**Background**

Our buyer supplies gadgets to a large retail chain, which reviews its range every year. It wants a foldable pocket selfie quadcopter: a small camera drone that lives in a jacket, opens by hand and sends its picture to a phone. Each season brings a new accent colour, with the mechanics unchanged. We are a plastics moulder with a hand assembly line.

**Goals**

- Folded, with rotors fitted, it goes into a space of 160 x 80 x 35 mm.
- Take-off mass is 85 g.
- It hovers for 0.12 h (7 minutes) on 15 W, and can still climb at the end of its charge.
- It holds its height without the pilot's help.
- The picture is at least 640 x 480. Control and picture reach 80 m in the open.
- The user can set the camera by hand, from level to at least 25° down.
- The arms stay open in flight and shut in the pocket.
- The user changes the battery and a broken propeller without tools.

**Constraints**

- Volume is 100,000 a year.
- It runs at 3.7 V, from one lithium cell that is charged outside the drone.
- The buyer's transmitter works in the 2.4 GHz band.
- An open arm takes 15 N at its end, pushed further open, and 10 N downward there. The power button takes a 30 N thumb.
- It is used in dry rooms and calm, dry weather.
- Our moulding tools open in a straight line and have no side slides. Assemblers have screwdrivers, small presses and glue.

## Design

**What has to be lifted**

The mass budget is 40 g of body mouldings, 8 g of boards and camera, 14 g of cell, 3 g of screws and wires, and four arms of 7 g. That is 93 g, over the target, so I size the drive for 93 g. Under the band, where the two would lie double, the shell has a window of 51 x 18 mm: closed, it would weigh 1 g more. The body mouldings must still come down by 8 g, to 32 g. How thin the walls can go under the hand loads has to be worked out. Each rotor lifts 0.093 x 9.81 / 4 = 0.23 N.

A hand at the end of an arm is the worst load on the frame. Sideways, 15 N at 44.5 mm meets a stop about 8.5 mm from the hinge, which makes about 80 N there. Downward, 10 N gives 445 N mm at the hinge.

**Large rotors on long arms, or small ones on short arms**

| Layout | Result |
|---|---|
| Short arms with 40 mm rotors | Ideal power rises as 1/diameter, 1.7 times that of 68 mm discs: about 23 W at the motors. Loses |
| Folding arms, stacked front over rear | Arms are over 10 mm thick, so a second layer takes a 31 mm body past 35 mm. Loses |
| Folding arms, side by side | Fits. Chosen |

The propellers are 68 mm across. Open, their centres stand 122 mm apart lengthwise and 137 mm across. The front arms fold back by 100° and the rear ones forward by 110°, into open pockets on both sides of a narrow waist. The rear pair goes first and lies inboard. The front propellers ride 1.2 mm higher, so folded blades can overlap.

**Turning the motor on its side**

An upright 7 x 16.6 mm motor with the 8 mm high propeller hub on top takes 24.6 mm before any wall. The pocket offers 21 mm between the arm's underside and the shell's edge. Torque also rules out direct drive:

| At one rotor | Needed in hover | Available at rated current |
|---|---|---|
| Direct drive | 1.5 mN m | 0.89 mN m |
| 9:28 gears, 85% efficient | 1.5 mN m | 0.89 x 3.11 x 0.85 = 2.35 mN m |

The need comes from an ideal 1.17 W per disc. At 57% blade efficiency that is 2.05 W, or 1.5 mN m at 13,000 rpm.

So the motor lies along the arm, and a nylon pinion drives an acetal crown gear on the upright shaft. In hover the motor turns at 40,400 rpm and takes 1.21 A at 2.77 V. Four take 13.4 W, their wires, switches and fuses lose 4 x 1.21² x 0.15 ohm = 0.9 W, with 0.05 ohm assumed for a fuse, and the electronics take about 1.5 W.

The shaft is 1.46 mm stainless steel in two oil-filled bronze bushes of 1.5 mm bore. Lift pulls the gear's hub against a washer under the upper bush. Pushed down, the hub lands on the lower bush after 0.1 mm, before the teeth close at 0.16 mm.

**A hinge that carries wires and holds itself**

Each arm turns on a hollow moulded post, 5.5 mm across at its top. A screw from below runs through the post into a boss of the top shell. The boss sits 1 mm deep in the post, so the post is held at both ends. Walls of the chassis stop the arm, with buttresses behind them.

In flight, the rotor's reaction tries to fold the arm with up to 2.35 mN m, and for a moment on starting, at 4 A, with about 5.2 mN m. A springy tongue of the shell presses on a 45° ramp of the arm, 5.9 mm from the hinge. At about 2 N, less friction, it holds the arm on its stop with 5 to 8 mN m. That is an estimate, to be tested. Its low end is too little, so all rotors must turn the other way, left and right motors and propellers changing places: their reaction then presses the arms open. The folded blades' overlap has to be worked out anew: at their present angles the wide trailing edges of front and rear blades would meet ahead of the hubs.

Two 0.6 mm motor wires run round the post in their own 0.8 mm channel. Ribs pinch them ahead of it, and a slack loop in the body takes up the folding.

**Cell in the waist, boards above**

The 500 mAh pouch, 51 x 19 x 7 mm, fits between the pockets. A screwed door would need a tool, so the door has two snap wings that a pinch frees. The battery socket hangs on a lead long enough to come out of the bay.

The flight board lies over the bay. It carries the gyro, the power switch, a fuse for each motor and a barometer under open-cell foam, which keeps propeller wash off it. A rib stands under the switch, because a hard thumb goes through the switch into the board. The video board sits behind the nose. The last 30 mm of its WiFi aerial, a quarter wave at 2.4 GHz, lie free across the nose.

The camera's stub axles are trapped between chassis and shell, and a squeezed foam pad is meant to hold the angle against the ribbon's spring.

**Colour on its own moulding**

The accent sits on a separate band over the shell and on the propellers. A new season changes the pellets for three tools. The band also keeps the button in and covers its well and the shell's window.

**Pieces, materials and what straight-opening tools ask**

| Pieces | Material | Process | Demand on the shape |
|---|---|---|---|
| Chassis, top shell, band, button, door | ABS | injection moulding | Draft on the tall walls; pockets part along the shell's edge |
| Arm halves, camera holder halves | ABS | injection moulding | Split through the motor's axis and the camera's axles |
| Feet | TPE | injection moulding | Plugs that grip the screw holes |
| Tail lenses | PC | injection moulding | Flange trapped behind the wall |
| Propellers | PP, which bends before it breaks | injection moulding | Two hands, two tools |
| Pinion, crown gear | PA6, acetal | injection moulding | Teeth on one side of the parting |
| Rotor shafts | stainless steel 304 | cold heading from wire | One step, no collar |
| Boards | FR4 | etched and reflowed | Connectors on top |
| Barometer foam, camera pad | foam | die cutting | Flat profiles |

Motors, bushes, washers, cell, camera module, LEDs, switch, fuses, connectors and 18 screws are bought. Motor plugs are rated 2 A with 24 AWG wire, against 1.78 A at full throttle and up to 4 A for a moment on starting. The motor wires are only 30 AWG, so the plugs' heating is to be tested. The battery plug is rated 9 A, against 7.5 A.

**From loose arms to first hover**

1. Press pinions on motors, gears on shafts and bushes into the arm halves. Glue the motor in, lay the wires, grease the teeth and close the arm.
2. Drop the button into the top shell and screw the band over it from inside.
3. Fit the video board, camera, lenses and flight board to the chassis.
4. Set the arms on their posts and plug in the motors, lamps and video link.
5. Lower the top, drive four hinge screws from below and plug the holes with the feet.
6. Connect the cell, close the door and press on the propellers.

For service, the feet pull out and the same four screws release the top. A propeller pulls off with about 30 N, by estimate.

**Against the brief**

| Target | Verdict |
|---|---|
| 160 x 80 x 35 mm folded | To be checked with the rotors reversed. As modelled it fits: about 137 x 72 x 31 mm over camera, blades and button |
| 85 g | Missed: 93 g estimated |
| 15 W in hover | Missed narrowly: 13.4 + 0.9 + 1.5 = 15.8 W, estimated; at 85 g, 13.4 x (85/93)^1.5 + 0.7 + 1.5 = 13.9 W, to be measured |
| 0.12 h of hover | Missed: the cell's own 0.05 ohm takes 1 W more at 4.5 A, and 1.85 Wh / 16.8 W = 0.11 h drains it completely. At 85 g it takes (13.9 + 0.8) x 0.12 / 1.85 = 95% of the charge, so that flight is to be tested too |
| Climb at end of charge | To be tested: 2.35 / 1.5 = 1.57 times the weight at rated current, about 1.14 times at 3.5 V |
| Holds its height | To be tested |
| 640 x 480 picture | Met at the camera: its GC0308 module gives 640 x 480. What reaches the phone is to be tested |
| 80 m range | To be tested |
| Camera to 25° down | Reach met: 30°. The pad's hold is to be tested, also after long squeezing |
| Arms stay open and shut | Missed at the low end: on starting, 5 mN m meets 5.2. With the rotors reversed still to be tested, open and shut, above all with worn tongues |
| Battery and propeller without tools | Drawn for bare hands: a pinch of about 5 N, by estimate, frees the door, and the battery plug pulls out. Both are to be tested, and the propeller for pull |
| 15 N and 10 N on an arm, 30 N on the button | To be tested |
| New accent colour | Met: band and propellers |
| 3.7 V, charged outside | Met: one 3.7 V cell, which unplugs and comes out |
| 2.4 GHz | Not shown: the receiver has to be chosen to suit the buyer's transmitter, whose protocol we must ask for |
| No side slides | Open for the door: its finger ribs are 0.2 mm undercuts below the barbs. They must become steps that the tool can leave, or be shown to spring out |
| 100,000 a year by hand | Cavities and assembly time have to be worked out. Motors, LEDs and boards must come ready soldered |
| Dry use | Met: it asks for no seals, and there are none |

The weak spots are my own trades. Mass and flight time pull against each other, since a larger cell adds weight. Folded, the front blade tips stand nearly 3 mm outside the shell's sides, where a pocket can catch them. That stays open: the new folding angles must bring them inside. A blocked motor draws more than its plug's rating. Firmware, which reads the cell's current, has to cut it off, and is still to be written and tested; should that fail, each motor has its own slow-blow fuse on the flight board, of 2 A like the plug. It must bear starting but open before plug or wires overheat: that rating is to be tested before any drone is released. Its resistance costs some climb, about 0.04 times the weight at 3.5 V.

**Open points**

The model below doesn't have these yet:

- Reversed rotors, with new folding angles: no drone is released without them.
- Lighter body mouldings: they hold up release too, as the flight time hangs on them.
- Finger ribs on the door that its tool can leave, unless the present ones are shown to spring out.

design.py (build123d, millimetres) builds the pieces and their assembly, and ends with product, the parts list, where each made piece names the folder of its shop programs. Its other words: bodies: what moves as one, the first standing still; joins: how the copies of a body hold; joints: a tree, each at 0 in the pose drawn; after: joints that move first; holds_by: the pair that keeps a setting, or hand, or load; stops: copies that meet at the end of a range; couples: gears, screws, belts and cables; followers: pushed along until they touch; cables: drawn only; order: each copy with the way it comes from, and how far; show: about six seconds of the product at work; limbs: a latch, tab or flap that bends as part of its piece; yearly: how many are made in a year; spec: the ratings, loads, sizes and flows of such a product; drives: what moves each axis; balances: it walks, flies, swims or balances. Part 1 of 2:

FILE: design.py
"""+x is the nose, the arms stand open."""
import functools
import math

from build123d import *


# Mouldings
WALL, SMALL_WALL, RIB = 1.0, 1.15, 0.95  # shells; arms and button; ribs
DRAFT, ARM_DRAFT, SKIN_DRAFT, LEAD_IN = 0.6, 1.0, 3.0, 0.3

# Body
BELLY_Z, FLOOR_Z, SEAM_Z, DOME_Z = 1.0, 2.1, 13.8, 29.85
HULL_X, HULL_Y, END_R, CORNER_R, BELLY_R = 66.3, 33.0, 105.0, 3.5, 1.5
CROWN_DROP, CROWN_POWER, BLEND_R = 4.4, 2.6, 1.2  # the blend joins the dome to the side walls
POCKET_Y, POCKET_X = 11.3, 24.0  # the waist, and where it starts to flare
POCKET_KNEE, POCKET_END, POCKET_LIP = (45.0, 17.4), (47.5, 30.4), (50.4, 33.3)  # from its end to its lip the pocket's wall rounds into the side
FLOOR_Y, FLOOR_X, FLOOR_R = 11.8, 43.8, 20.0  # the floor's edge under the pockets
EAVE_Z, EAVE_END_Z = 24.2, 22.6
PANEL = [(8.2, 12.1), (20.6, 28.6), (52.9, 28.5), (56.5, 20.8), (63.8, 13.3), (63.8, 12.1)]
PANEL_FIELD = [(9.0, 15.4), (16.6, 25.4), (36.2, 25.4), (29.2, 15.4)]
PANEL_H, FIELD_H = 0.75, 0.3
BARS, BAR_Y, BAR_PITCH, BAR_L, BAR_STEP, BAR_W = 4, 15.8, 3.35, 16.0, 4.8, 1.4
BAND_Y, BAND_GAP, BAND_T = 11.9, 0.05, 1.1
BAND_SCREW_X, BAND_SEAT_Z = 47.0, 22.6
WINDOW_X, WINDOW_Y, WINDOW_R = (-10.0, 41.0), 9.0, 3.0  # the shell is open here, where the band covers it
BUTTON_X, BUTTON_D, BUTTON_Z = -21.7, 11.8, 31.0
FLANGE_D, FLANGE_Z, BUTTON_PLAY, BUTTON_TRAVEL = 13.4, 28.9, 0.35, 0.25  # the play keeps the band from holding the switch down
WELL_D, WELL_DRAFT, WELL_HOLE_D, WELL_Z = 13.9, 6.0, 11.0, 27.2  # the shell's well, whose floor keeps the button in

# Screws, thread forming with pan heads: diameter, length, the head's diameter and height
SCREW_SIZE, TIP_SCREW_SIZE = (1.7, 6.0, 3.2, 1.4), (1.4, 4.0, 2.7, 1.15)
PILOT_D, PILOT_DEPTH, CLEAR_D, BORE_D, BOSS_D = 1.35, 5.7, 2.0, 3.5, 3.6
TIP_PILOT_D, TIP_PILOT_DEPTH, TIP_CLEAR_D, TIP_BORE_D = 1.1, 3.4, 1.6, 3.0

# Hinges
HINGE_X, HINGE_Y, SWEEP = 51.4, 25.0, 12.5
FOLD, BLADE_STOW = {1: 100.0, -1: 110.0}, {1: -7.5, -1: 3.0}  # front, rear: folded, the rotors lie side by side, each a little askew on its arm
POST_D, POST_PLAY, SHOULDER_D, SHOULDER_Z = 5.5, 0.15, 8.0, 3.1  # the arm's bore tapers with its post
STOP_Z, STOP_DRAFT, BUTTRESS_Z, BUTTRESS_Y, BUTTRESS_T = 5.0, 3.0, 6.0, (22.5, 26.0, 29.5), 1.6
STOP_FLOOR_X, STOP_FLOOR_Y, STOP_FLOOR_Z, FOLDED_STOP_X, FOLDED_STOP_Y = 41.0, 14.5, 2.95, 44.2, 12.0
SPIGOT_H, POST_SEAT_Z = 1.0, 11.8
LOBE_R, LOBE_ANGLE, LOBE_RAMP, LOBE_H = 6.4, 47.0, 45.0, 2.2
SEAT_R, PRELOAD = 5.9, 0.3  # open or folded, the tongue's ridge sits this far out on the lobe's ramp, and is still bent so much
TONGUE_R, TONGUE_T, TONGUE_W, TONGUE_Z, TONGUE_ROOT_Z, TONGUE_LEAD = 6.3, 1.35, 7.6, 8.3, 21.5, 0.7
FOOT_D, FOOT_STEM_D, FOOT_STEM_H = 5.2, 4.0, 3.0

# Arms: x runs from the hinge to the rotor, z from the motor's axis. Sections are half width, height, shoulder radius.
ARM_Z, ARM_L = 8.2, 44.5
ROOT, KNUCKLE, SLEEVE, BEAM, HEAD = (5.5, 5.0, 1.8), (5.5, 5.45, 0.8), (5.5, 5.3, 2.8), (5.1, 5.0, 3.5), (6.4, 5.0, 3.3)
CHIN = (6.4, 4.0, 3.9)  # the head's lower half, which holds no teeth
KNUCKLE_END, ROOT_END, SLEEVE_END, BEAM_END = 7.5, 9.0, 16.0, 31.0
SLOTS, SLOT_X, SLOT_PITCH, SLOT_W, SLOT_IN, SLOT_OUT, SLOT_Z = 6, 18.6, 2.65, 1.3, 0.7, 4.3, 2.3
VENT_X, VENT_IN, VENT_OUT, VENT_ANGLE = (39.0, 42.0), 2.7, 5.4, 42.0
MARK_X, MARK_D, MARK_RING, MARK_H = 13.0, 3.4, 0.4, 0.2  # the ring in which A or B is printed, as on the propeller that belongs there
TAB_R, TAB_W, TAB_H, LOWER_TAB_H = 8.4, 3.4, 4.3, 1.1
TIP_SCREW_X = ARM_L + 6.8
ARM_SCREW_X, ARM_SEAT_Z = 11.0, 1.6
PEGS, PEG_D, PEG_L, PEG_PLAY, PEG_CRUSH = [(36.6, 3.2), (36.6, -3.2)], 1.3, 1.5, 0.1, 0.08
CRADLE_X, GLUE_GAP = (22.6, 33.1), 0.08
WIRE_D, WIRE_WAY, GUARD_T, EYE_Z = 0.6, 0.8, 0.9, 2.4  # each motor wire has a channel round the hinge, walled off from the post
WIRE_GATE_W, WIRE_GATE_H, WIRE_GRIP_X, WIRE_GRIP = 4.4, 1.6, 6.8, 0.55  # two ribs pinch the wires ahead of the hinge

# Rotor drive
MOTOR_D, MOTOR_L, MOTOR_X, MOTOR_SHAFT_D = 7.0, 16.6, 34.6, 1.0
MODULE, PINION_TEETH, CROWN_TEETH, SHIFT, BACKLASH = 0.3, 9, 28, 0.35, 0.15
PINION_X, PINION_L, COLLAR_D, COLLAR_L = 38.8, 2.6, 3.6, 0.7
CROWN_IN, CROWN_OUT, CROWN_WEB, CROWN_HUB_D = 4.05, 4.75, 0.8, 3.2
PINION_ROOT_R, CROWN_TIP_Z, CROWN_ROOT_Z, CROWN_LAND = 1.05, 1.24, 1.92, 0.12
END_FLOAT, MESH_DROP = 0.1, 0.16  # pushed down, the crown's heel lands on the lower bush after its float; its teeth would close only after the drop
BUSH_L, BUSH_D, BUSH_FLANGE_D, BUSH_FLANGE_H, BUSH_BORE, BUSH_CHAMFER = 2.0, 3.0, 4.0, 0.5, 1.5, 0.3
BUSH_Z, LOWER_BUSH_Z = HEAD[1] - BUSH_L, CHIN[1] - BUSH_L  # the thrust faces, above and below the motor's axis
WASHER_D, WASHER_BORE, WASHER_T = 3.5, 1.6, 0.2
SHAFT_D, SHAFT_Z, SHAFT_CHAMFER = 1.46, 0.1 - CHIN[1], 0.3
SHAFT_END_D = 1.3  # the propeller's seat: with its knurl, 1.4 over the ridges, it passes the bush
PRESS, PINION_PRESS, PROP_PRESS = 0.05, 0.03, 0.025  # a propeller comes off with about 30 N; the knurls' ridges are not drawn

# Propellers: z from the underside of the hub. Sections are radius, leading edge (y, z), trailing edge (y, z), camber.
PROP_Z = {1: 15.8, -1: 14.6}  # the front pair rides higher, so that folded blades overlap
HUB_D, HUB_H, HUB_BORE_L, DOME_H, PIP_D, PIP_Z = 4.2, 5.4, 5.0, 1.4, 1.4, 8.0
BLADE = [(0.0, 3.4, 4.5, -3.4, 4.5, 0.6), (3.1, 3.7, 4.7, -3.2, 3.9, 0.6), (7.8, 3.8, 4.9, -7.0, 1.6, 1.0), (33.2, 3.1, 6.3, -3.8, 4.8, 0.55), (34.0, 2.2, 6.3, -3.2, 5.1, 0.35)]
BLADE_T, BLADE_EDGE = 1.0, 0.75
SHAFT_L = {end: z + HUB_BORE_L - ARM_Z - SHAFT_Z for end, z in PROP_Z.items()}
BLADE_ANGLE = {(1, 1): 73.0, (1, -1): -80.5, (-1, 1): 146.5, (-1, -1): 55.5}

# Battery bay
BAY_X0, BAY_X1, BAY_Y, ROOF_Z = -46.0, 18.0, 10.1, 10.6
WAIST_END = 37.0  # up to here the waist's wall is the bay's too
CELL, CELL_X = (51.0, 19.0, 7.0), -9.2
DOOR_PLAY, DOOR_SLOTS, DOOR_PITCH, DOOR_SLOT = 0.2, 8, 7.0, (12.0, 3.3)
DOOR_L = BAY_X1 - BAY_X0 - 1.0  # its ends leave room for the gate's stub; the wings locate it
WING_W, WING_Y, WING_T, WING_Z, WING_TAPER, WING_STOP_Y = 15.0, 10.25, 1.1, 13.2, 3.0, 9.2
JAMB_Y, JAMB_GAP, BARB = 11.6, 10.0, 0.5  # each wing slides up behind two jambs of the waist, and its barb hooks over them
GRIP_W, GRIP_H, GRIP_Z = 8.0, 0.2, (3.4, 5.0, 6.6)
LEAD_WINDOW = (-41.5, -36.0, -7.6, -0.4)  # in the roof; the socket passes it
BAY_X = (BAY_X0 + BAY_X1) / 2

# Camera
CAMERA_X, CAMERA_Z, BARREL_R, BARREL_Y, SNOUT_R, SNOUT_L = 61.6, 9.0, 5.5, 6.0, 3.9, 7.4
TILT, STUB_D, STUB_L, LUG_X, LUG_Y, LUG_W, LUG_H = 30.0, 3.0, 2.0, 8.2, 4.3, 3.2, 1.4
LENS_D, SENSOR, SENSOR_X, SENSOR_PLAY = 5.6, (2.8, 6.4, 6.4), 0.6, 0.05
CHEEK_Y, CHEEK_T, STUB_PLAY = BARREL_Y + 0.3, 1.3, 0.2
PAD, PAD_X = (4.0, 8.0, 2.0), CAMERA_X - 0.4  # foam that the barrel squeezes by 30%

# Tail lamps
LAMP_Y, LAMP_W, LAMP_H, LAMP_BULGE = 21.0, 13.0, 5.4, 1.7
LAMP_BACK, LAMP_LAP, LED_Y, LED_D, LED_SOCKET_L = -1.6, 1.2, 3.6, 3.0, 4.7

# Boards
BOARD_T, BOARD_Y = 0.8, 9.5
FLIGHT_X0, FLIGHT_X1, FLIGHT_Z, FLIGHT_SCREWS = -51.0, 40.0, 16.5, [(-30.0, 0.0), (17.0, 0.0)]
FLIGHT_EAR_X, FLIGHT_EAR_Y, FRONT_REST_X, REAR_REST_X, REAR_REST_Y = 33.0, 11.0, 34.7, -33.5, 8.1
VIDEO_X0, VIDEO_X1, VIDEO_Z, VIDEO_SCREWS, EAR_R = 20.0, 52.5, 8.0, [(43.0, 11.2), (43.0, -11.2)], 2.5
SWITCH_W, SWITCH_H, PLUNGER_D, PLUNGER_H = 6.0, 3.5, 3.5, 5.0
BAROMETER, FOAM, FOAM_ARCH, FOAM_R = (-14.0, 5.6), (8.4, 5.0, 5.0), (3.2, 0.9), 0.8
MOTOR_SOCKET_X, MOTOR_SOCKET_Y, LAMP_SOCKET = {1: 31.0, -1: -37.0}, 6.2, (-47.0, 5.5)
MOTOR_SOCKET_TURN = {1: 180, -1: 0}  # pin 1, plus, lies toward the nearer end of the board
FUSE, FUSE_X = (3.2, 1.6, 1.0), {1: 25.0, -1: -31.0}  # each beside its motor's socket
LINK_SOCKET_X, VIDEO_SOCKET_X, RIBBON_SOCKET_X, RIBBON_SOCKET_H = 37.0, 42.5, 48.9, 6.05
LEAD_PADS_X, BATTERY_SOCKET_X = (-45.9, -48.9), -43.8  # plus, minus; the socket hangs on its lead, and lies in the bay behind the cell
# Sockets (JST PH, BT2.0, Molex PicoBlade): length, width, height, and height with the plug in
PH2, BT2, PICO2, PICO4 = (5.9, 4.5, 6.0, 8.0), (6.0, 4.0, 6.5, 9.5), (4.3, 3.2, 4.2, 5.7), (6.8, 3.2, 4.2, 5.7)
AERIAL, WIFI = (14.0, -6.5), (28.8, 0.5)
WHIP = [(4.5, -6.1, 2.0), (9, -6.6, 3.6), (15, -8.5, 4.8), (20, -12.5, 7), (22.5, -12, 11), (23, -7, 13), (23, 14, 13)]  # the way of the WiFi aerial, from the middle of its module

CORNERS = {"front left": (1, 1), "front right": (1, -1), "rear left": (-1, 1), "rear right": (-1, -1)}
HINGES = [(sx * HINGE_X, sy * HINGE_Y) for sx, sy in CORNERS.values()]
SIDES = (1, -1)
ABOVE = 40.0  # a height clear of everything
ON_FLOOR = (Align.CENTER, Align.CENTER, Align.MIN)


def tan(angle):
    return math.tan(math.radians(angle))


def polar(radius, angle):
    return radius * math.cos(math.radians(angle)), radius * math.sin(math.radians(angle))


def polygon(points):
    return Face(Wire.make_polygon([(*p, 0) for p in points]))


def grown(face, amount):
    return Face(face.outer_wire().offset_2d(amount, kind=Kind.INTERSECTION))


def drafted(face, root, tip, angle=DRAFT, true_at=None):
    """A prism from height root to tip that narrows toward the tip, and has the face's size at the tip or at true_at."""
    prism = upright(face, min(root, tip), max(root, tip))
    walls = [f for f in prism.faces() if f.bounding_box().size.Z > 0.01]
    return prism.draft(walls, Plane((0, 0, tip if true_at is None else true_at), z_dir=(0, 0, tip - root)), angle)


def rib(x0, x1, y0, y1, root, tip, angle=DRAFT, true_at=None):
    return drafted(polygon([(x0, y0), (x1, y0), (x1, y1), (x0, y1)]), root, tip, angle, true_at)


def boss(d, root, tip, x=0.0, y=0.0, angle=DRAFT):
    """A round boss or core pin, d across at its tip."""
    height, way = abs(tip - root), Plane((x, y, root), x_dir=(1, 0, 0), z_dir=(0, 0, tip - root))
    return Solid.make_cone(d / 2 + height * tan(angle), d / 2, height, way) if angle else Solid.make_cylinder(d / 2, height, way)


def pilot(d, root, tip, x=0.0, y=0.0, angle=DRAFT, lead_in=LEAD_IN):
    """A boss with a lead-in at its tip."""
    pin = boss(d, root, tip, x, y, angle)
    return pin.chamfer(lead_in, None, [pin.edges().sort_by(Axis.Z)[-1 if tip > root else 0]])


def peg(x, y, length):
    return pilot(PEG_D, 0, -length, x, y, angle=0, lead_in=0.2)


def peg_socket(x, y, depth):
    """A hexagonal hole, whose flats the round peg crushes."""
    return upright(Pos(x, y) * polygon([polar((PEG_D - PEG_CRUSH) / math.sqrt(3), a) for a in range(30, 390, 60)]), 0, depth)


def block(x0, x1, y0, y1, z0, z1):
    return Solid.make_box(abs(x1 - x0), abs(y1 - y0), abs(z1 - z0), Plane((min(x0, x1), min(y0, y1), min(z0, z1))))


def upright(face, z0=0.0, z1=ABOVE):
    return Solid.extrude(Pos(0, 0, z0) * face, (0, 0, z1 - z0))


def quartered(points):
    """The outline in each of the body's four quarters."""
    return [polygon([(sx * x, sy * y) for x, y in points]) for sx, sy in CORNERS.values()]


def both_sides(shape):
    return [shape, shape.rotate(Axis.Z, 180)]


def heading(sx, sy, fold=0.0):
    return math.degrees(math.atan2(sy, sx * tan(SWEEP))) + sx * sy * fold


def hinge(sx, sy, fold=0.0, z=0.0):
    """The frame of an arm, folded by so many degrees."""
    return Pos(sx * HINGE_X, sy * HINGE_Y, z) * Rot(0, 0, heading(sx, sy, fold))


def end_x(y):
    return HULL_X - END_R + math.sqrt(END_R**2 - y**2)


def lamp(sy):
    """The frame of a tail lens: z points out of the wall, x toward the middle of the tail."""
    out = Vector(-(end_x(LAMP_Y) - HULL_X + END_R), sy * LAMP_Y).normalized()
    return Plane((-end_x(LAMP_Y), sy * LAMP_Y, SEAM_Z - LAMP_H / 2), x_dir=(-out.Y * sy, out.X * sy, 0), z_dir=out).location


# ---------------------------------------------------------------- The body's skin


@functools.cache
def dome(grow=0.0):
    """The top's smooth surface, moved outward by grow: a loft across the body through its long profiles."""
    sections, base = [], SEAM_Z - 1
    for y in range(-36, 37, 6):
        side = abs(y) / HULL_Y
        x = end_x(y) + grow * END_R / math.sqrt(END_R**2 - y**2) + tan(SKIN_DRAFT)
        top = DOME_Z - CROWN_DROP * side**CROWN_POWER + grow * (1 + 0.06 * side**3)
        knee = 2.9 - 1.9 * side**2
        half = [(x, base), (x - 0.25, base + 0.3 * (top - base)), (x - knee, top - 1.0 - 0.55 * knee), (x - 17, top - 0.6), (17, top)]
        poles = [(u, y, z) for u, z in half] + [(-u, y, z) for u, z in reversed(half)]
        profile = Edge.make_bspline(poles, [0] * 4 + [0.06, 0.17, 0.38, 0.62, 0.83, 0.94] + [1] * 4, 3)
        sections.append(Wire([profile, Edge.make_line(poles[-1], poles[0])]))
    return Solid.make_loft(sections)


def plan(grow=0.0, ends=0.0):
    """The body's outline at the seam: straight sides, arched ends (moved out by ends), round corners."""
    y, apex, radius = HULL_Y + grow, HULL_X + ends + grow, END_R + grow
    x = apex - radius + math.sqrt(radius**2 - y**2)
    edges = []
    for s in SIDES:
        edges += [Edge.make_three_point_arc((s * x, -s * y), (s * apex, 0), (s * x, s * y)), Edge.make_line((s * x, s * y), (-s * x, s * y))]
    face = Face(Wire(edges))
    return face.fillet_2d(CORNER_R + grow, face.vertices())


@functools.cache
def hull(grow=0.0, below=0.0):
    """The dome between the side walls, from the seam (or below it) up."""
    return (dome(grow) & drafted(plan(grow, 0.4), SEAM_Z - below, ABOVE, SKIN_DRAFT, true_at=SEAM_Z)).solid()


def blended_hull():
    top = hull().faces().sort_by(SortBy.AREA)[-1]
    return hull().fillet(BLEND_R, [edge for edge in top.edges() if edge.bounding_box().max.Z > SEAM_Z + 1])


def pocket():
    """The left side pocket, in which the folded arms lie."""
    (kx, ky), (ex, ey), (lx, ly) = POCKET_KNEE, POCKET_END, POCKET_LIP
    edges = [Edge.make_line((-POCKET_X, POCKET_Y), (POCKET_X, POCKET_Y)), *Wire.make_polygon([(lx, ly), (lx, ly + 3), (-lx, ly + 3), (-lx, ly)], close=False).edges()]
    for s in SIDES:
        edges += [Edge.make_tangent_arc((s * POCKET_X, POCKET_Y), (s, 0), (s * kx, ky)), Edge.make_line((s * kx, ky), (s * ex, ey)),
                  Edge.make_tangent_arc((s * ex, ey), (s * (ex - kx), ey - ky), (s * lx, ly))]
    return Face(Wire(edges))


def eave(lift=0.0):
    """All that lies under the shell's arched left edge."""
    x, y = POCKET_LIP[0] + 1.2, HULL_Y - 4
    arch = Edge.make_three_point_arc((x, y, EAVE_END_Z + lift), (0, y, EAVE_Z + lift), (-x, y, EAVE_END_Z + lift))
    foot = Wire.make_polygon([arch @ 1, (-x, y, 0), (x, y, 0), arch @ 0], close=False)
    return Solid.extrude(Face(Wire([arch, *foot.edges()])), (0, ABOVE, 0))


def tongue_frame(sx, sy):
    """x points from the hinge to its detent tongue, which faces the arm's lobe at half travel."""
    return hinge(sx, sy, FOLD[sx] / 2) * Rot(0, 0, 180)


def tongue(sx):
    """A spring leaf with a ridge, drawn unbent. Open and folded it presses on a ramp of the arm's lobe with about 2 N, and so holds the arm on its stop; the lobe lifts it with 5 to 7 N."""
    seat, ridge = polar(SEAT_R, FOLD[sx] / 2 - LOBE_ANGLE)
    crest = seat - PRELOAD
    half = [(crest, ridge), (TONGUE_R, ridge + 0.6 * (TONGUE_R - crest)), (TONGUE_R, TONGUE_W / 2), (TONGUE_R + TONGUE_T, TONGUE_W / 2)]
    # The ridge's tip is bevelled, and rides over the lobe as the shell goes on
    bevel = Plane((crest, 0, TONGUE_Z + TONGUE_LEAD), z_dir=(TONGUE_LEAD, 0, 0.5))
    return drafted(polygon(half + [(x, -y) for x, y in reversed(half)]), DOME_Z, TONGUE_Z).split(bevel)


def make_top_shell():
    panels, fields = quartered(PANEL), quartered(PANEL_FIELD)
    recess = drafted(pocket(), SEAM_Z - 2, ABOVE, true_at=SEAM_Z)
    pocket_wall = drafted(grown(pocket(), WALL), ABOVE, SEAM_Z - 2, true_at=SEAM_Z) - recess
    with BuildSketch() as bars:
        for k in range(BARS):
            with Locations(*[(0, s * (BAR_Y + k * BAR_PITCH)) for s in SIDES]):
                Rectangle(BAR_L + k * BAR_STEP, BAR_W)
    with BuildPart() as shell:
        add(blended_hull())
        # Four raised panels, each with a sunken field, and low bars between them
        add([dome(FIELD_H) & upright(face, SEAM_Z + 1) for face in [*panels, *bars.faces()]])
        add([dome(PANEL_H) & upright(panel - field, SEAM_Z + 1) for panel, field in zip(panels, fields)])
        # Hollow, but for the walls of the pockets, which open sideways under the eaves
        add(hull(-WALL, 0.5) - both_sides(pocket_wall), mode=Mode.SUBTRACT)
        add(both_sides((eave() & recess).solid()), mode=Mode.SUBTRACT)
        # Screw bosses over the hinges, with four fins that brace them and keep the arms down; detent tongues
        inside = [pilot(BOSS_D, DOME_Z, SEAM_Z - SPIGOT_H, x, y, lead_in=0.2) for x, y in HINGES]
        inside += [tongue_frame(*c) * Rot(0, 0, a) * rib(0, SHOULDER_D / 2, -RIB / 2, RIB / 2, DOME_Z, SEAM_Z + 0.05) for c in CORNERS.values() for a in range(45, 360, 90)]
        inside += [tongue_frame(*c) * tongue(c[0]) for c in CORNERS.values()]
        # Fingers that keep the camera's axles in their slots, cups for the band's bosses, and the button's well
        inside += [rib(CAMERA_X - STUB_D / 2 + 0.2, CAMERA_X + STUB_D / 2 - 0.2, s * CHEEK_Y, s * (CHEEK_Y + CHEEK_T), DOME_Z, CAMERA_Z + (STUB_D + STUB_PLAY) / 2) for s in SIDES]
        inside += [boss(BOSS_D + 0.3 + 2 * WALL, DOME_Z, BAND_SEAT_Z - WALL, s * BAND_SCREW_X) for s in SIDES]
        inside += [boss(WELL_D + 2 * WALL - 0.2, DOME_Z, WELL_Z - WALL, BUTTON_X, angle=WELL_DRAFT)]
        under_skin = dome(-WALL / 2) + block(-HULL_X, HULL_X, -HULL_Y, HULL_Y, 0, SEAM_Z)
        add([feature & under_skin for feature in inside])
        add([boss(PILOT_D, SEAM_Z - SPIGOT_H, SEAM_Z - SPIGOT_H + PILOT_DEPTH, x, y) for x, y in HINGES], mode=Mode.SUBTRACT)
        add(shell_holes(), mode=Mode.SUBTRACT)
    return shell.part


def shell_holes():
    """The openings under the band: a window that saves mass, the button's well, and the cups with their screw holes."""
    (x0, x1), y = WINDOW_X, WINDOW_Y
    outline = polygon([(x0, -y), (x1, -y), (x1, y), (x0, y)])
    window = drafted(outline.fillet_2d(WINDOW_R, outline.vertices()), ABOVE, WELL_Z)
    cups = [boss(BOSS_D + 0.3, ABOVE, BAND_SEAT_Z, s * BAND_SCREW_X) for s in SIDES]
    screws = [boss(CLEAR_D, BAND_SEAT_Z, BAND_SEAT_Z - WALL, s * BAND_SCREW_X, angle=0) for s in SIDES]
    return [window, *cups, *screws, boss(WELL_D, DOME_Z + 1, WELL_Z, BUTTON_X, angle=WELL_DRAFT), boss(WELL_HOLE_D, WELL_Z, WELL_Z - WALL, BUTTON_X, angle=0)]


def make_centre_band():
    with BuildPart() as band:
        add(dome(BAND_GAP + BAND_T) & drafted(polygon([(-70, -BAND_Y), (70, -BAND_Y), (70, BAND_Y), (-70, BAND_Y)]), SEAM_Z, ABOVE, true_at=DOME_Z))
        add(dome(BAND_GAP), mode=Mode.SUBTRACT)
        # A collar for the button's flange, and two screw bosses
        add(boss(FLANGE_D + 0.6, DOME_Z + 0.5, FLANGE_Z + BUTTON_PLAY, BUTTON_X, angle=0))
        add([boss(BOSS_D, DOME_Z, BAND_SEAT_Z, s * BAND_SCREW_X) & dome(BAND_T / 2) for s in SIDES])
        add([boss(PILOT_D, BAND_SEAT_Z, BAND_SEAT_Z + PILOT_DEPTH, s * BAND_SCREW_X) for s in SIDES], mode=Mode.SUBTRACT)
        add(boss(BUTTON_D + 0.3, ABOVE, FLANGE_Z, BUTTON_X, angle=0), mode=Mode.SUBTRACT)
    return band.part


def make_power_button():
    """Its origin is the top of its flange."""
    cap, stem = BUTTON_Z - FLANGE_Z, FLIGHT_Z + BOARD_T + PLUNGER_H - FLANGE_Z
    with BuildPart() as button:
        Cylinder(BUTTON_D / 2, cap, align=ON_FLOOR)
        fillet(button.edges().sort_by(Axis.Z)[-1], 0.4)
        with BuildSketch():
            Circle(FLANGE_D / 2)
        extrude(amount=-SMALL_WALL)
        add(boss(BUTTON_D - 2 * SMALL_WALL, -SMALL_WALL, cap - SMALL_WALL), mode=Mode.SUBTRACT)
        # A cross-shaped stem reaches down to the switch
        add([Rot(0, 0, a) * rib(-1.6, 1.6, -WALL / 2, WALL / 2, cap - SMALL_WALL, stem) for a in (0, 90)])
    return button.part


def swing(sx, sy):
    """The room that an arm's root sweeps; its two straight sides are the stops, which lean back and so meet the arm close to the floor."""
    side, fold = sx * sy * (ROOT[0] - (ARM_Z - STOP_Z) * tan(ARM_DRAFT)), FOLD[sx]
    corners = [(0, 0, -side), (0, 20, -side), (fold / 2, 28, 0), (fold, 20, side), (fold, 0, side)]
    fan = polygon([tuple((hinge(sx, sy, a) * Pos(x, y)).position)[:2] for a, x, y in corners])
    return drafted(fan, SEAM_Z + 1, FLOOR_Z, STOP_DRAFT, true_at=STOP_Z) + boss(2 * LOBE_R + 0.4, SEAM_Z + 1, FLOOR_Z, sx * HINGE_X, sy * HINGE_Y)


def bay(grow=0.0):
    return rib(BAY_X0 - grow, BAY_X1 + grow, -BAY_Y - grow, BAY_Y + grow, 0, ROOF_Z - WALL + grow)


def wing_way(grow=0.0):
    """The room behind the left jambs, in which a wing of the door slides and bends; x = 0 is its middle."""
    half = WING_W / 2 + DOOR_PLAY + grow
    return rib(-half, half, WING_STOP_Y, JAMB_Y + grow, 0, ROOF_Z)


def jamb_gap():
    """The opening between the left jambs, through which a fingertip presses the wing; x = 0 is its middle."""
    return rib(-JAMB_GAP / 2, JAMB_GAP / 2, JAMB_Y - 0.2, JAMB_Y + 3, ROOF_Z, FLOOR_Z, WING_TAPER)


def at_wings(*shapes):
    return [Pos(BAY_X, 0) * copy for shape in shapes for copy in both_sides(shape)]


def camera_window():
    return rib(CAMERA_X, HULL_X + 1, 0.1 - CHEEK_Y, CHEEK_Y - 0.1, SEAM_Z + 1, FLOOR_Z)


def lamp_frame(sy):
    """Like lamp(), but upright on the floor: x points out of the wall."""
    place = lamp(sy)
    return Plane((place.position.X, place.position.Y, 0), x_dir=place.z_axis.direction, z_dir=(0, 0, 1)).location


def lamp_notches():
    return [lamp_frame(s) * rib(-2, 1, -LAMP_W / 2 - 0.05, LAMP_W / 2 + 0.05, SEAM_Z + 1, SEAM_Z - LAMP_H - 0.05) for s in SIDES]


def make_chassis():
    room = drafted(plan(-WALL), SEAM_Z + 1, FLOOR_Z, SKIN_DRAFT, true_at=SEAM_Z) - both_sides(drafted(grown(pocket(), WALL), SEAM_Z + 2, FLOOR_Z - 1, true_at=SEAM_Z, angle=-DRAFT))
    with BuildPart() as chassis:
        add(drafted(plan(), SEAM_Z, BELLY_Z, SKIN_DRAFT, true_at=SEAM_Z))
        fillet(chassis.edges().group_by(Axis.Z)[0], BELLY_R)
        # The side pockets: the floor flares out further than the walls
        with BuildSketch():
            with Locations(*[(0, s * (FLOOR_Y + FLOOR_R + 1)) for s in SIDES]):
                RectangleRounded(2 * FLOOR_X, 2 * FLOOR_R + 2, FLOOR_R)
        extrude(amount=SEAM_Z, mode=Mode.SUBTRACT)
        add(both_sides(drafted(pocket(), SEAM_Z + 1, FLOOR_Z, true_at=SEAM_Z)), mode=Mode.SUBTRACT)
        # Open above; the battery bay opens below, under a roof
        add(room - [rib(BAY_X0 - WALL, BAY_X1 + WALL, -BAY_Y - WALL, BAY_Y + WALL, 0, ROOF_Z), rib(-WAIST_END, BAY_X1 + WALL, -HULL_Y, HULL_Y, 0, ROOF_Z)], mode=Mode.SUBTRACT)
        add(bay(), mode=Mode.SUBTRACT)
        # Buttresses behind the stops take a hand's push on the arms, and a thicker floor ties them to the posts
        inboard = drafted(plan(-WALL / 2), SEAM_Z, FLOOR_Z, SKIN_DRAFT, true_at=SEAM_Z) - both_sides(drafted(pocket(), SEAM_Z + 1, FLOOR_Z, true_at=SEAM_Z))
        for sx, sy in CORNERS.values():
            webs = [rib(sx * HINGE_X, sx * HULL_X, sy * y, sy * (y + BUTTRESS_T), FLOOR_Z, BUTTRESS_Z) for y in BUTTRESS_Y]
            webs += [hinge(sx, sy) * rib(-3, 12, 0, -sx * sy * (ROOT[0] + BUTTRESS_T), FLOOR_Z, BUTTRESS_Z)]
            webs += [rib(sx * FOLDED_STOP_X, sx * (FOLDED_STOP_X + BUTTRESS_T), sy * FOLDED_STOP_Y, sy * HINGE_Y, FLOOR_Z, BUTTRESS_Z)]
            add([web & inboard for web in webs])
        add([swing(*c) for c in CORNERS.values()], mode=Mode.SUBTRACT)
        add([block(sx * STOP_FLOOR_X, sx * HULL_X, sy * STOP_FLOOR_Y, sy * HULL_Y, FLOOR_Z, STOP_FLOOR_Z) & inboard for sx, sy in CORNERS.values()])
        # Ribs that locate the cell and seat the door; the battery lead's window
        add([rib(CELL_X - CELL[0] / 2 - 0.3 - RIB, CELL_X - CELL[0] / 2 - 0.3, s * 4.0, s * (BAY_Y + 0.5), ROOF_Z - WALL, FLOOR_Z) for s in SIDES])
        add([rib(CELL_X + CELL[0] / 2 + 0.3, BAY_X1 + 0.5, s * 5.0, s * (5.0 + RIB), ROOF_Z - WALL, FLOOR_Z) for s in SIDES])
        add(block(*LEAD_WINDOW, ROOF_Z - WALL, ROOF_Z), mode=Mode.SUBTRACT)
        # At each wing of the door the waist's wall steps out below the roof, as two jambs, and in above it, as the wing's stop
        way = WING_W / 2 + DOOR_PLAY
        jambs = [rib(-way - WALL, way + WALL, POCKET_Y - 0.5, JAMB_Y + RIB, FLOOR_Z, ROOF_Z), block(-way - WALL, way + WALL, POCKET_Y - 0.5, JAMB_Y + WALL, BELLY_Z, FLOOR_Z)]
        add(at_wings(*jambs, rib(-way - WALL, way + WALL, WING_STOP_Y - WALL, POCKET_Y - 0.5, ROOF_Z, SEAM_Z)))
        mouth = rib(-way, way, BAY_Y - 1, JAMB_Y, BELLY_Z - 0.1, FLOOR_Z - 0.2, angle=25)
        add(at_wings(wing_way(), jamb_gap(), block(-JAMB_GAP / 2, JAMB_GAP / 2, POCKET_Y, HULL_Y, 0, FLOOR_Z), mouth, rib(-way, way, WING_STOP_Y, JAMB_Y + 2, SEAM_Z + 1, ROOF_Z)), mode=Mode.SUBTRACT)
        # Hinge posts, each with a shoulder, a seat for the shell's boss and the screw's counterbore
        add([boss(SHOULDER_D, FLOOR_Z, SHOULDER_Z, x, y) + pilot(POST_D, FLOOR_Z, SEAM_Z, x, y) for x, y in HINGES])
        add([boss(BOSS_D + 0.2, SEAM_Z, SEAM_Z - SPIGOT_H, x, y) for x, y in HINGES], mode=Mode.SUBTRACT)
        add([boss(BORE_D, 0, POST_SEAT_Z, x, y) + boss(CLEAR_D, 0, SEAM_Z, x, y, angle=0) for x, y in HINGES], mode=Mode.SUBTRACT)
        # Posts and rests of the two boards; the flight board has a rest beside each of its sockets
        add([boss(BOSS_D, ROOF_Z, FLIGHT_Z, *at) for at in FLIGHT_SCREWS] + [boss(BOSS_D, FLOOR_Z, VIDEO_Z, *at) for at in VIDEO_SCREWS])
        add([rib(x - RIB / 2, x + RIB / 2, -BOARD_Y + 2.5, BOARD_Y - 2.5, ROOF_Z, FLIGHT_Z) for x in (BUTTON_X, 6.0)])
        add([rib(BAY_X0 - WALL + 0.2, REAR_REST_X, s * REAR_REST_Y, s * (REAR_REST_Y + RIB), ROOF_Z, FLIGHT_Z) for s in SIDES])
        for s in SIDES:
            x0, x1, y0 = FRONT_REST_X - RIB / 2, FRONT_REST_X + RIB / 2, s * (BOARD_Y + 0.3)
            add([rib(x0, x1, y0, s * (FLIGHT_EAR_Y + 0.2), FLOOR_Z, FLIGHT_Z), rib(x0 + 0.05, x1 - 0.05, y0 + s * 0.5, s * (FLIGHT_EAR_Y + 1.2), FLOOR_Z, SEAM_Z - 0.5)])
        add([rib(x, x + RIB, -BOARD_Y + 2, BOARD_Y - 2, FLOOR_Z, VIDEO_Z) for x in (VIDEO_X0 + 4, RIBBON_SOCKET_X)])
        add([boss(PILOT_D, z, z - PILOT_DEPTH, *at) for z, places in ((FLIGHT_Z, FLIGHT_SCREWS), (VIDEO_Z, VIDEO_SCREWS)) for at in places], mode=Mode.SUBTRACT)
        # The camera's window, the cheeks that carry its axles, and the ribs that stop it level
        add(camera_window(), mode=Mode.SUBTRACT)
        add([rib(CAMERA_X - STUB_D / 2 - 1.4, end_x(CHEEK_Y) - 0.8, s * CHEEK_Y, s * (CHEEK_Y + CHEEK_T), FLOOR_Z, SEAM_Z) for s in SIDES])
        seat = (STUB_D + STUB_PLAY) / 2
        slot = rib(CAMERA_X - seat, CAMERA_X + seat, -CHEEK_Y - 2, CHEEK_Y + 2, SEAM_Z + 1, CAMERA_Z)
        add(slot + Solid.make_cylinder(seat, 2 * CHEEK_Y + 4, Plane((CAMERA_X, -CHEEK_Y - 2, CAMERA_Z), z_dir=(0, 1, 0))), mode=Mode.SUBTRACT)
        add([rib(CAMERA_X - LUG_X, CAMERA_X - LUG_X + 1.6, s * (LUG_Y + 0.6), s * (LUG_Y + 0.6 + RIB), FLOOR_Z, CAMERA_Z - LUG_H) for s in SIDES])
        # Notches for the tail lenses, and pillars behind their flanges
        add(lamp_notches(), mode=Mode.SUBTRACT)
        add([lamp_frame(s) * rib(LAMP_BACK - SMALL_WALL - 1.5, LAMP_BACK - SMALL_WALL - 0.15, y * (LAMP_W / 2 + 0.1), y * (LAMP_W / 2 + 0.1 + RIB), FLOOR_Z, SEAM_Z - 0.5) for s in SIDES for y in SIDES])
    return chassis.part


def wing_room():
    """What the left wing of the door may take up: it narrows toward its top."""
    return rib(-WING_W / 2, WING_W / 2, BAY_Y - 1, HULL_Y, FLOOR_Z - BELLY_Z, WING_Z - BELLY_Z, WING_TAPER, true_at=FLOOR_Z - BELLY_Z)


def make_battery_door():
    """Its origin is the middle of its outer face. Two wings reach up the waist and hook outward; a pinch of about 5 N frees both"""
    thickness, sill, top = FLOOR_Z - BELLY_Z, ROOF_Z - BELLY_Z + 0.05, WING_Z - BELLY_Z
    outer = lambda z: WING_Y + WING_T + (z - thickness) * tan(DRAFT)
    with BuildPart() as door:
        with BuildSketch():
            RectangleRounded(DOOR_L, 2 * (BAY_Y - DOOR_PLAY), 0.5)
            Rectangle(WING_W, 2 * outer(thickness))
            with GridLocations(DOOR_PITCH, 0, DOOR_SLOTS, 1):
                SlotOverall(*DOOR_SLOT, rotation=90, mode=Mode.SUBTRACT)
        extrude(amount=thickness)
        # The barb's ramp runs on across the wing's top, and leads it in
        with BuildSketch(Plane.YZ) as profile:
            Polygon((WING_Y, thickness), (outer(thickness), thickness), (outer(sill), sill), (JAMB_Y + BARB, sill), (JAMB_Y + BARB, sill + 0.5),
                    (outer(top) - WING_T + 0.5, top), (outer(top) - WING_T, top), align=None)
        add(both_sides(extrude(profile.sketch, amount=WING_W, both=True, mode=Mode.PRIVATE) & wing_room()))
        # Ribs for the fingertips
        with BuildSketch(Plane.YZ) as ribs:
            for z in (z - BELLY_Z for z in GRIP_Z):
                Polygon((outer(z) - GRIP_H, z - 4 * GRIP_H), (outer(z) + GRIP_H, z), (outer(z) - GRIP_H, z + 4 * GRIP_H), align=None)
            mirror(about=Plane.YZ)
        extrude(ribs.sketch, amount=GRIP_W / 2, both=True)
    return door.part


def make_foot():
    """A soft plug that hides a hinge screw; its origin is the belly."""
    with BuildPart() as foot:
        Cylinder(FOOT_D / 2, BELLY_Z, align=(Align.CENTER, Align.CENTER, Align.MAX))
        fillet(foot.edges().sort_by(Axis.Z)[0], 0.4)
        add(pilot(FOOT_STEM_D, 0, FOOT_STEM_H))
        add(boss(1.8, FOOT_STEM_H, 0.2), mode=Mode.SUBTRACT)
    return foot.part


def make_tail_lens():
    """z points out of the wall, whose outer face is z = 0."""
    back = LAMP_BACK
    with BuildPart() as lens:
        with BuildSketch(Plane.XY.offset(back)):
            RectangleRounded(LAMP_W, LAMP_H, 0.8)
        extrude(amount=LAMP_BULGE - back, taper=DRAFT)
        with BuildSketch(Plane.XZ):
            with Locations((0, LAMP_BULGE - 15)):
                Circle(15)
        extrude(amount=LAMP_H, both=True, mode=Mode.INTERSECT)
        # A flange behind the wall, and the lamp's socket
        with BuildSketch(Plane.XY.offset(back)):
            Rectangle(LAMP_W + 2 * LAMP_LAP, LAMP_H)
        extrude(amount=-SMALL_WALL)
        add(boss(LAMP_H - 0.1, back - SMALL_WALL, -LED_SOCKET_L, LED_Y))
        add(rib(-LAMP_W / 2 + 1.3, LED_Y - LAMP_H / 2, -LAMP_H / 2 + 1.3, LAMP_H / 2 - 1.3, back - SMALL_WALL, -0.8), mode=Mode.SUBTRACT)
        add(boss(LED_D + 0.1, -LED_SOCKET_L, -0.4, LED_Y, angle=0), mode=Mode.SUBTRACT)
    return lens.part


def holder_room():
    """The barrel's hollow with two ribs behind the sensor, a wall whose square pocket keys the sensor and stops it in front, the lens's seat and the ribbon's slit"""
    behind, ahead, half = SENSOR_X - SENSOR[0] / 2 - SENSOR_PLAY, SENSOR_X + SENSOR[0] / 2 + SENSOR_PLAY, SENSOR[1] / 2 + SENSOR_PLAY
    barrel = Solid.make_cylinder(BARREL_R - WALL, 2 * BARREL_Y, Plane((0, -BARREL_Y, 0), z_dir=(0, 1, 0))) & rib(-BARREL_R, BARREL_R, 1.2 - BARREL_Y, BARREL_Y - 1.2, 0, BARREL_R)
    ribs = [rib(behind - SMALL_WALL, behind, s * 2.0, s * BARREL_Y, BARREL_R, 0) for s in SIDES] + [rib(ahead - 0.8, ahead + RIB, -BARREL_Y, BARREL_Y, BARREL_R, 0)]
    key = rib(0, ahead, -half, half, 0, half)
    seat = Solid.make_cylinder((LENS_D + SENSOR_PLAY) / 2, SNOUT_L + 2, Plane.YZ) & block(0, ABOVE, -BARREL_Y, BARREL_Y, 0, BARREL_R)
    return barrel - ribs + key + seat + block(-LUG_X - 2, 2 - BARREL_R, LUG_W / 2 - LUG_Y, LUG_Y - LUG_W / 2, 0, 0.4)


def make_camera_holder():
    """One of two like halves; x is the line of sight, the axles lie along y."""
    along_x, along_y = Plane.YZ, Plane.XZ
    with BuildPart() as half:
        with BuildSketch(along_y):
            Circle(BARREL_R)
        extrude(amount=BARREL_Y, both=True)
        add(rib(-BARREL_R - 1, BARREL_R + 1, -BARREL_Y + 0.1, BARREL_Y - 0.1, 0, BARREL_R), mode=Mode.INTERSECT)
        with BuildSketch(along_x):
            Circle(SNOUT_R)
        extrude(amount=SNOUT_L)
        chamfer(half.faces().sort_by(Axis.X)[-1].edges(), 0.4)
        with BuildSketch(along_y):
            Circle(STUB_D / 2)
        extrude(amount=BARREL_Y + STUB_L, both=True)
        split(bisect_by=Plane.XY)
        # Two lugs behind carry a peg and its hole, and stop the holder level
        add([block(-LUG_X, -BARREL_R + 0.8, s * LUG_Y - LUG_W / 2, s * LUG_Y + LUG_W / 2, 0, LUG_H) for s in SIDES])
        add(holder_room(), mode=Mode.SUBTRACT)
        add(peg(-LUG_X + 1.6, LUG_Y, LUG_H - 0.1))
        add(peg_socket(-LUG_X + 1.6, -LUG_Y, LUG_H), mode=Mode.SUBTRACT)
    return half.part


# ---------------------------------------------------------------- Arms


def arch(x, section):
    """Half an arm's cross section at x."""
    half, height, radius = section
    top = half - height * tan(ARM_DRAFT)
    face = Face(Wire.make_polygon([(x, -half, 0), (x, half, 0), (x, top, height), (x, -top, height)]))
    return face.fillet_2d(radius, face.vertices().group_by(Axis.Z)[-1])


def round_end(x, section, way):
    """The section turned about the upright through x, toward +x or -x."""
    quarter = arch(x, section) & block(x - 1, x + 1, 0, -way * ABOVE, 0, ABOVE)
    return Solid.revolve(quarter.face(), 180, Axis((x, 0, 0), (0, 0, 1)))


def blend(x0, a, x1, b):
    """A smooth change from section a to section b."""
    steps = [k / 6 for k in range(7)]
    return Solid.make_loft([arch(x0 + t * (x1 - x0), [p + (q - p) * t * t * (3 - 2 * t) for p, q in zip(a, b)]).outer_wire() for t in steps])


def straight(x0, x1, section):
    return Solid.extrude(arch(x0, section), (x1 - x0, 0, 0))


@functools.cache
def arm_body(upper, inset=0.0):
    """Half an arm, solid, or the room inset from its skin. The upper half has a square knuckle and a stepped sleeve at its root."""
    root, beam, head = [(w - inset, h - inset, r - inset) for w, h, r in (ROOT, BEAM, HEAD if upper else CHIN)]
    sleeve = upper and not inset
    start = [round_end(0, KNUCKLE, -1), straight(0, KNUCKLE_END, KNUCKLE), straight(KNUCKLE_END, SLEEVE_END, SLEEVE)] if sleeve else [round_end(0, root, -1), straight(0, ROOT_END, root), blend(ROOT_END, root, SLEEVE_END, beam)]
    return start[0].fuse(*start[1:], straight(SLEEVE_END, BEAM_END, beam), blend(BEAM_END, beam, ARM_L, head), round_end(ARM_L, head, 1)).solid()


def arm_slots():
    """Cooling slots over the motor, and vents round the gear head."""
    with BuildSketch() as slots:
        with Locations(*[(SLOT_X + k * SLOT_PITCH, s * (SLOT_IN + SLOT_OUT) / 2) for k in range(SLOTS) for s in SIDES]):
            SlotOverall(SLOT_OUT - SLOT_IN, SLOT_W, rotation=90)
        with Locations(*[(x, s * (VENT_IN + VENT_OUT) / 2) for x in VENT_X for s in SIDES]):
            SlotOverall(VENT_OUT - VENT_IN, SLOT_W, rotation=90)
        with Locations((ARM_L, 0)), PolarLocations((VENT_IN + VENT_OUT) / 2 + 0.3, 2, -VENT_ANGLE, 4 * VENT_ANGLE):
            SlotOverall(VENT_OUT - VENT_IN, SLOT_W)
    return [upright(face, SLOT_Z, 2 * BEAM[1]) for face in slots.faces()]


def motor_seat(d, x0, x1):
    return Solid.make_cylinder(d / 2, x1 - x0, Plane((x0, 0, 0), z_dir=(1, 0, 0)))


def post_bore(z):
    """The hinge eye's diameter, z above the motor's axis."""
    return POST_D + POST_PLAY + 2 * (SEAM_Z - ARM_Z - z) * tan(DRAFT)


def hinge_eye(upper):
    """The eye's core pin, in the half's own frame."""
    reach = KNUCKLE[1] + 1
    return boss(post_bore(reach), -1, reach) if upper else boss(post_bore(0), reach, 0)


def wire_way():
    """A channel round the hinge eye, between its guard and the skin."""
    guard = post_bore(0) + 2 * GUARD_T
    return boss(guard + 2 * WIRE_WAY, 0, EYE_Z) - boss(guard, EYE_Z, 0)


def arm_half(upper):
    """What both halves share: skin, slots, tip tab, hinge eye, the wires' channel and grip, motor cradle, peg bosses and bush seat."""
    back, top = MOTOR_X - MOTOR_L - 0.1, BEAM[1]
    with BuildPart() as half:
        add(arm_body(upper))
        with BuildSketch():
            with Locations((ARM_L + TAB_R - TAB_W, 0)):
                RectangleRounded(2 * TAB_W, TAB_W, 1.2)
        extrude(amount=TAB_H if upper else LOWER_TAB_H, taper=DRAFT)
        # Inside
        ribs = [rib(x - RIB / 2, x + RIB / 2, -HEAD[0], HEAD[0], top, 0) - motor_seat(MOTOR_D + GLUE_GAP, x - 1, x + 1) for x in CRADLE_X]
        ribs += [rib(back - SMALL_WALL - 0.05, back - 0.05, -HEAD[0], HEAD[0], top, 0) - motor_seat(MOTOR_D - 1.6, back - 2, back + 1)]
        ribs += [rib(MOTOR_X + 0.1, MOTOR_X + 0.1 + RIB, -HEAD[0], HEAD[0], top, 0) - motor_seat(3.2, MOTOR_X - 1, MOTOR_X + 2)]
        ribs += [boss(2 * ROOT[0] - WALL, top, EYE_Z), boss(post_bore(0) + 2 * GUARD_T, EYE_Z, 0)]
        ribs += [rib(WIRE_GRIP_X - RIB / 2, WIRE_GRIP_X + RIB / 2, -HEAD[0], HEAD[0], top, 0 if upper else WIRE_GRIP)]
        ribs += [boss(PEG_D + 2 * RIB, top, 0, x, y) for x, y in PEGS]
        ribs += [boss(BUSH_FLANGE_D + 0.8, top, (BUSH_Z if upper else LOWER_BUSH_Z) + BUSH_FLANGE_H, ARM_L)]
        add(arm_body(upper, SMALL_WALL) - ribs, mode=Mode.SUBTRACT)
        add([hinge_eye(upper), wire_way(), boss(BUSH_D - PRESS, 0, 2 * top, ARM_L, angle=0)], mode=Mode.SUBTRACT)
        add(arm_slots(), mode=Mode.SUBTRACT)
    return half.part


def make_upper_arm():
    ramp = lambda r, s: polar(r, 180 + s * (LOBE_ANGLE + math.degrees(math.log(SEAT_R / r)) / tan(LOBE_RAMP)))
    foot = ROOT[0] - 0.2
    with BuildSketch() as lobe:
        with BuildLine():
            for r in (LOBE_R, foot):
                ThreePointArc(ramp(r, -1), (-r, 0), ramp(r, 1))
            for s in SIDES:
                ThreePointArc(ramp(LOBE_R, s), ramp(SEAT_R, s), ramp(foot, s))
        make_face()
    with BuildPart() as arm:
        add(arm_half(upper=True))
        with BuildSketch(Plane.XY.offset(SLEEVE[1])):
            with Locations((MARK_X, 0)):
                Circle(MARK_D / 2)
                Circle(MARK_D / 2 - MARK_RING, mode=Mode.SUBTRACT)
        extrude(amount=MARK_H)
        # The detent's lobe, the root screw's boss, the tip screw's pilot and two pegs
        extrude(lobe.sketch, amount=LOBE_H)
        add(boss(BOSS_D, BEAM[1] - WALL / 2, -ARM_SEAT_Z, ARM_SCREW_X))
        add(boss(PILOT_D, -ARM_SEAT_Z, PILOT_DEPTH - ARM_SEAT_Z, ARM_SCREW_X), mode=Mode.SUBTRACT)
        add(boss(TIP_PILOT_D, 0, TIP_PILOT_DEPTH, TIP_SCREW_X), mode=Mode.SUBTRACT)
        add([peg(x, y, PEG_L) for x, y in PEGS])
    return arm.part


def make_lower_arm():
    """Drawn with its outside up, like the upper half."""
    with BuildPart() as arm:
        add(arm_half(upper=False))
        # The screws' cups, the pegs' holes, and the gate by which the wires leave
        add(boss(BORE_D + 2 * SMALL_WALL, BEAM[1] + 1, ARM_SEAT_Z, ARM_SCREW_X) & arm_body(False, WALL / 2))
        add(arm_screw_bore(), mode=Mode.SUBTRACT)
        add(boss(TIP_BORE_D + 2 * SMALL_WALL, BEAM[1], 0, TIP_SCREW_X) & arm_body(False, WALL / 2))
        add(boss(TIP_BORE_D, BEAM[1], LOWER_TAB_H, TIP_SCREW_X) + boss(TIP_CLEAR_D, 0, BEAM[1], TIP_SCREW_X, angle=0), mode=Mode.SUBTRACT)
        add([boss(PEG_D + PEG_PLAY, 0, PEG_L + 0.3, x, y, angle=0) for x, y in PEGS], mode=Mode.SUBTRACT)
        add(wire_gate(), mode=Mode.SUBTRACT)
    return arm.part


def wire_gate():
    return rib(-ROOT[0] - 1, -WIRE_GATE_W / 2, -WIRE_GATE_W / 2, WIRE_GATE_W / 2, 0, WIRE_GATE_H, angle=3) - boss(post_bore(0) + 2 * GUARD_T + WIRE_WAY, EYE_Z, 0)


def arm_screw_bore():
    return boss(BORE_D, 2 * BEAM[1], ARM_SEAT_Z + WALL, ARM_SCREW_X) + boss(CLEAR_D, ARM_SEAT_Z, 2 * BEAM[1], ARM_SCREW_X, angle=0)


# ---------------------------------------------------------------- Rotor drive


def pinion_half_angle(radius):
    """Half the angle, in radians, that an involute tooth of the pinion takes at this radius."""
    pressure, pitch = math.radians(20), MODULE * PINION_TEETH / 2
    local = math.acos(min(1.0, pitch * math.cos(pressure) / radius))
    return (math.pi / 2 + 2 * SHIFT * math.tan(pressure)) / PINION_TEETH + math.tan(pressure) - pressure - math.tan(local) + local

def make_pinion():
    pitch = MODULE * PINION_TEETH / 2
    base, tip = pitch * math.cos(math.radians(20)), pitch + MODULE * (SHIFT + 0.9)
    radii = [base + (tip - base) * k / 4 for k in range(5)]
    flanks = [[polar(r, s * math.degrees(pinion_half_angle(r))) for r in radii] for s in SIDES]
    with BuildSketch() as tooth:
        with BuildLine():
            for flank in flanks:
                Spline(*flank)
            Line(flanks[0][-1], flanks[1][-1])
            Polyline(flanks[0][0], (0, 0), flanks[1][0])
        make_face()
    with BuildPart() as pinion:
        with BuildSketch():
            Circle(PINION_ROOT_R)
            with PolarLocations(0, PINION_TEETH):
                add(tooth.sketch)
        extrude(amount=PINION_L)
        # A collar backs the teeth
        Cylinder(COLLAR_D / 2, COLLAR_L, align=(Align.CENTER, Align.CENTER, Align.MAX))
        with Locations(Plane.XY.offset(-COLLAR_L).reverse()):
            CounterSinkHole((MOTOR_SHAFT_D - PINION_PRESS) / 2, MOTOR_SHAFT_D / 2 + 0.15)
    return pinion.part


def crown_tooth(radius):
    """The crown tooth's section at this radius: the rack that the pinion rolls on there, eased where its flanks lean most."""
    rolling = radius * PINION_TEETH / CROWN_TEETH
    slope = math.tan(math.acos(MODULE * PINION_TEETH / 2 * math.cos(math.radians(20)) / rolling))
    backlash = max(BACKLASH, 2 * slope * MESH_DROP)
    half = lambda z: math.pi * radius / CROWN_TEETH - rolling * pinion_half_angle(rolling) - backlash / 2 - (rolling - z) * slope
    tip = CROWN_TIP_Z + max(0.0, CROWN_LAND / 2 - half(CROWN_TIP_Z)) / slope
    return Wire.make_polygon([(radius, s * half(z), z) for s, z in ((1, tip), (1, CROWN_ROOT_Z), (-1, CROWN_ROOT_Z), (-1, tip))])


def make_crown_gear():
    """z = 0 is the motor's axis; the teeth hang down onto the pinion, so lift and tooth force both press it on its washer."""
    back, thrust, heel = CROWN_ROOT_Z + CROWN_WEB, BUSH_Z - WASHER_T, END_FLOAT - LOWER_BUSH_Z
    with BuildPart() as gear:
        with BuildSketch(Plane.XZ):
            Polygon((0, heel), (CROWN_HUB_D / 2 - 0.06, heel), (CROWN_HUB_D / 2, CROWN_ROOT_Z), (CROWN_OUT + 0.05, CROWN_ROOT_Z), (CROWN_OUT + 0.05, back - 0.3),
                    (CROWN_OUT - 0.25, back), (CROWN_HUB_D / 2, back), (CROWN_HUB_D / 2, thrust), (0, thrust), align=None)
        revolve(axis=Axis.Z)
        with PolarLocations(0, CROWN_TEETH, 180 / CROWN_TEETH):
            add(Solid.make_loft([crown_tooth(r) for r in (CROWN_IN, (CROWN_IN + CROWN_OUT) / 2, CROWN_OUT)], ruled=True))
        Hole((SHAFT_D - PRESS) / 2)
    return gear.part


def shaft_profile(length):
    """Radius and height, from the foot up: the journals and the crown's seat, a cone, and the propeller's seat."""
    r, end, c, step = SHAFT_D / 2, SHAFT_END_D / 2, SHAFT_CHAMFER, length - HUB_BORE_L - 0.2
    return [(0, 0), (r - c, 0), (r, c), (r, step - c), (end, step), (end, length - c), (end - c, length), (0, length)]


def rotor_shaft(length):
    with BuildPart() as shaft:
        with BuildSketch(Plane.XZ):
            Polygon(*shaft_profile(length), align=None)
        revolve(axis=Axis.Z)
    return shaft.part


def make_front_rotor_shaft():
    return rotor_shaft(SHAFT_L[1])


def make_rear_rotor_shaft():
    return rotor_shaft(SHAFT_L[-1])


def blade_section(row, hand):
    """A cambered section with blunt edges, and its middle line."""
    x, lead_y, lead_z, trail_y, trail_z, camber = row
    lead, trail, up = Vector(x, hand * lead_y, lead_z), Vector(x, hand * trail_y, trail_z), Vector(0, 0, 1)
    crest = lead + (trail - lead) * (0.42 if x else 0.5) + up * camber
    skins = [Edge.make_spline([lead + up * (s * BLADE_EDGE / 2), crest + up * (s * BLADE_T / 2), trail + up * (s * BLADE_EDGE / 2)], parameters=[0, 0.5, 1]) for s in SIDES]
    edges = [Edge.make_line(skins[0] @ t, skins[1] @ t) for t in (0, 1)]
    return Wire([skins[0], edges[1], skins[1].reversed(), edges[0].reversed()]), Edge.make_spline([lead, crest, trail], parameters=[0, 0.5, 1])


def propeller(hand):
    """hand 1 lifts when it turns anticlockwise, seen from above."""
    sections = [blade_section(row, hand)[0] for row in BLADE]
    blade = Solid.make_loft(sections, ruled=True)
    with BuildPart() as prop:
        add(both_sides(blade))
        with BuildSketch(Plane.XZ):
            with BuildLine():
                EllipticalCenterArc((0, HUB_H), HUB_D / 2, DOME_H, start_angle=0, arc_size=90)
                Polyline((0, HUB_H + DOME_H), (0, 0), (HUB_D / 2 - 0.1, 0), (HUB_D / 2, HUB_H - 1.2), (HUB_D / 2, HUB_H))
            make_face()
        revolve(axis=Axis.Z)
        add(boss(PIP_D, HUB_H, PIP_Z, angle=3))
        fillet(prop.edges().sort_by(Axis.Z)[-1], 0.5)
        # A push fit on the knurled shaft, whose end stops on the floor of the bore
        add(boss(SHAFT_END_D - PROP_PRESS, 0, HUB_BORE_L, angle=0), mode=Mode.SUBTRACT)
        chamfer(prop.edges().group_by(Axis.Z)[0].sort_by(SortBy.RADIUS)[0], 0.3)
    return prop.part


def make_propeller_a():
    return propeller(-1)


def make_propeller_b():
    return propeller(1)


# ---------------------------------------------------------------- Boards and foam


def make_flight_board():
    with BuildPart() as board:
        with BuildSketch() as outline:
            with Locations(((FLIGHT_X0 + FLIGHT_X1) / 2, 0)):
                Rectangle(FLIGHT_X1 - FLIGHT_X0, 2 * BOARD_Y)
            # The front end is wider, and rests on two ribs beside the video board
            with Locations(((FLIGHT_EAR_X + FLIGHT_X1) / 2, 0)):
                Rectangle(FLIGHT_X1 - FLIGHT_EAR_X, 2 * FLIGHT_EAR_Y)
            fillet(outline.vertices(), 0.7)
            with Locations(*FLIGHT_SCREWS):
                Circle(CLEAR_D / 2, mode=Mode.SUBTRACT)
        extrude(amount=BOARD_T)
    return board.part


def make_video_board():
    with BuildPart() as board:
        with BuildSketch() as outline:
            with Locations(((VIDEO_X0 + VIDEO_X1) / 2, 0)):
                Rectangle(VIDEO_X1 - VIDEO_X0, 2 * BOARD_Y)
            with Locations((VIDEO_SCREWS[0][0], 0)):
                SlotCenterToCenter(2 * VIDEO_SCREWS[0][1], 2 * EAR_R, rotation=90)
            fillet([v for v in outline.vertices() if abs(abs(v.Y) - BOARD_Y) < 0.01], 1.0)
            with Locations(*VIDEO_SCREWS):
                Circle(CLEAR_D / 2, mode=Mode.SUBTRACT)
        extrude(amount=BOARD_T)
    return board.part
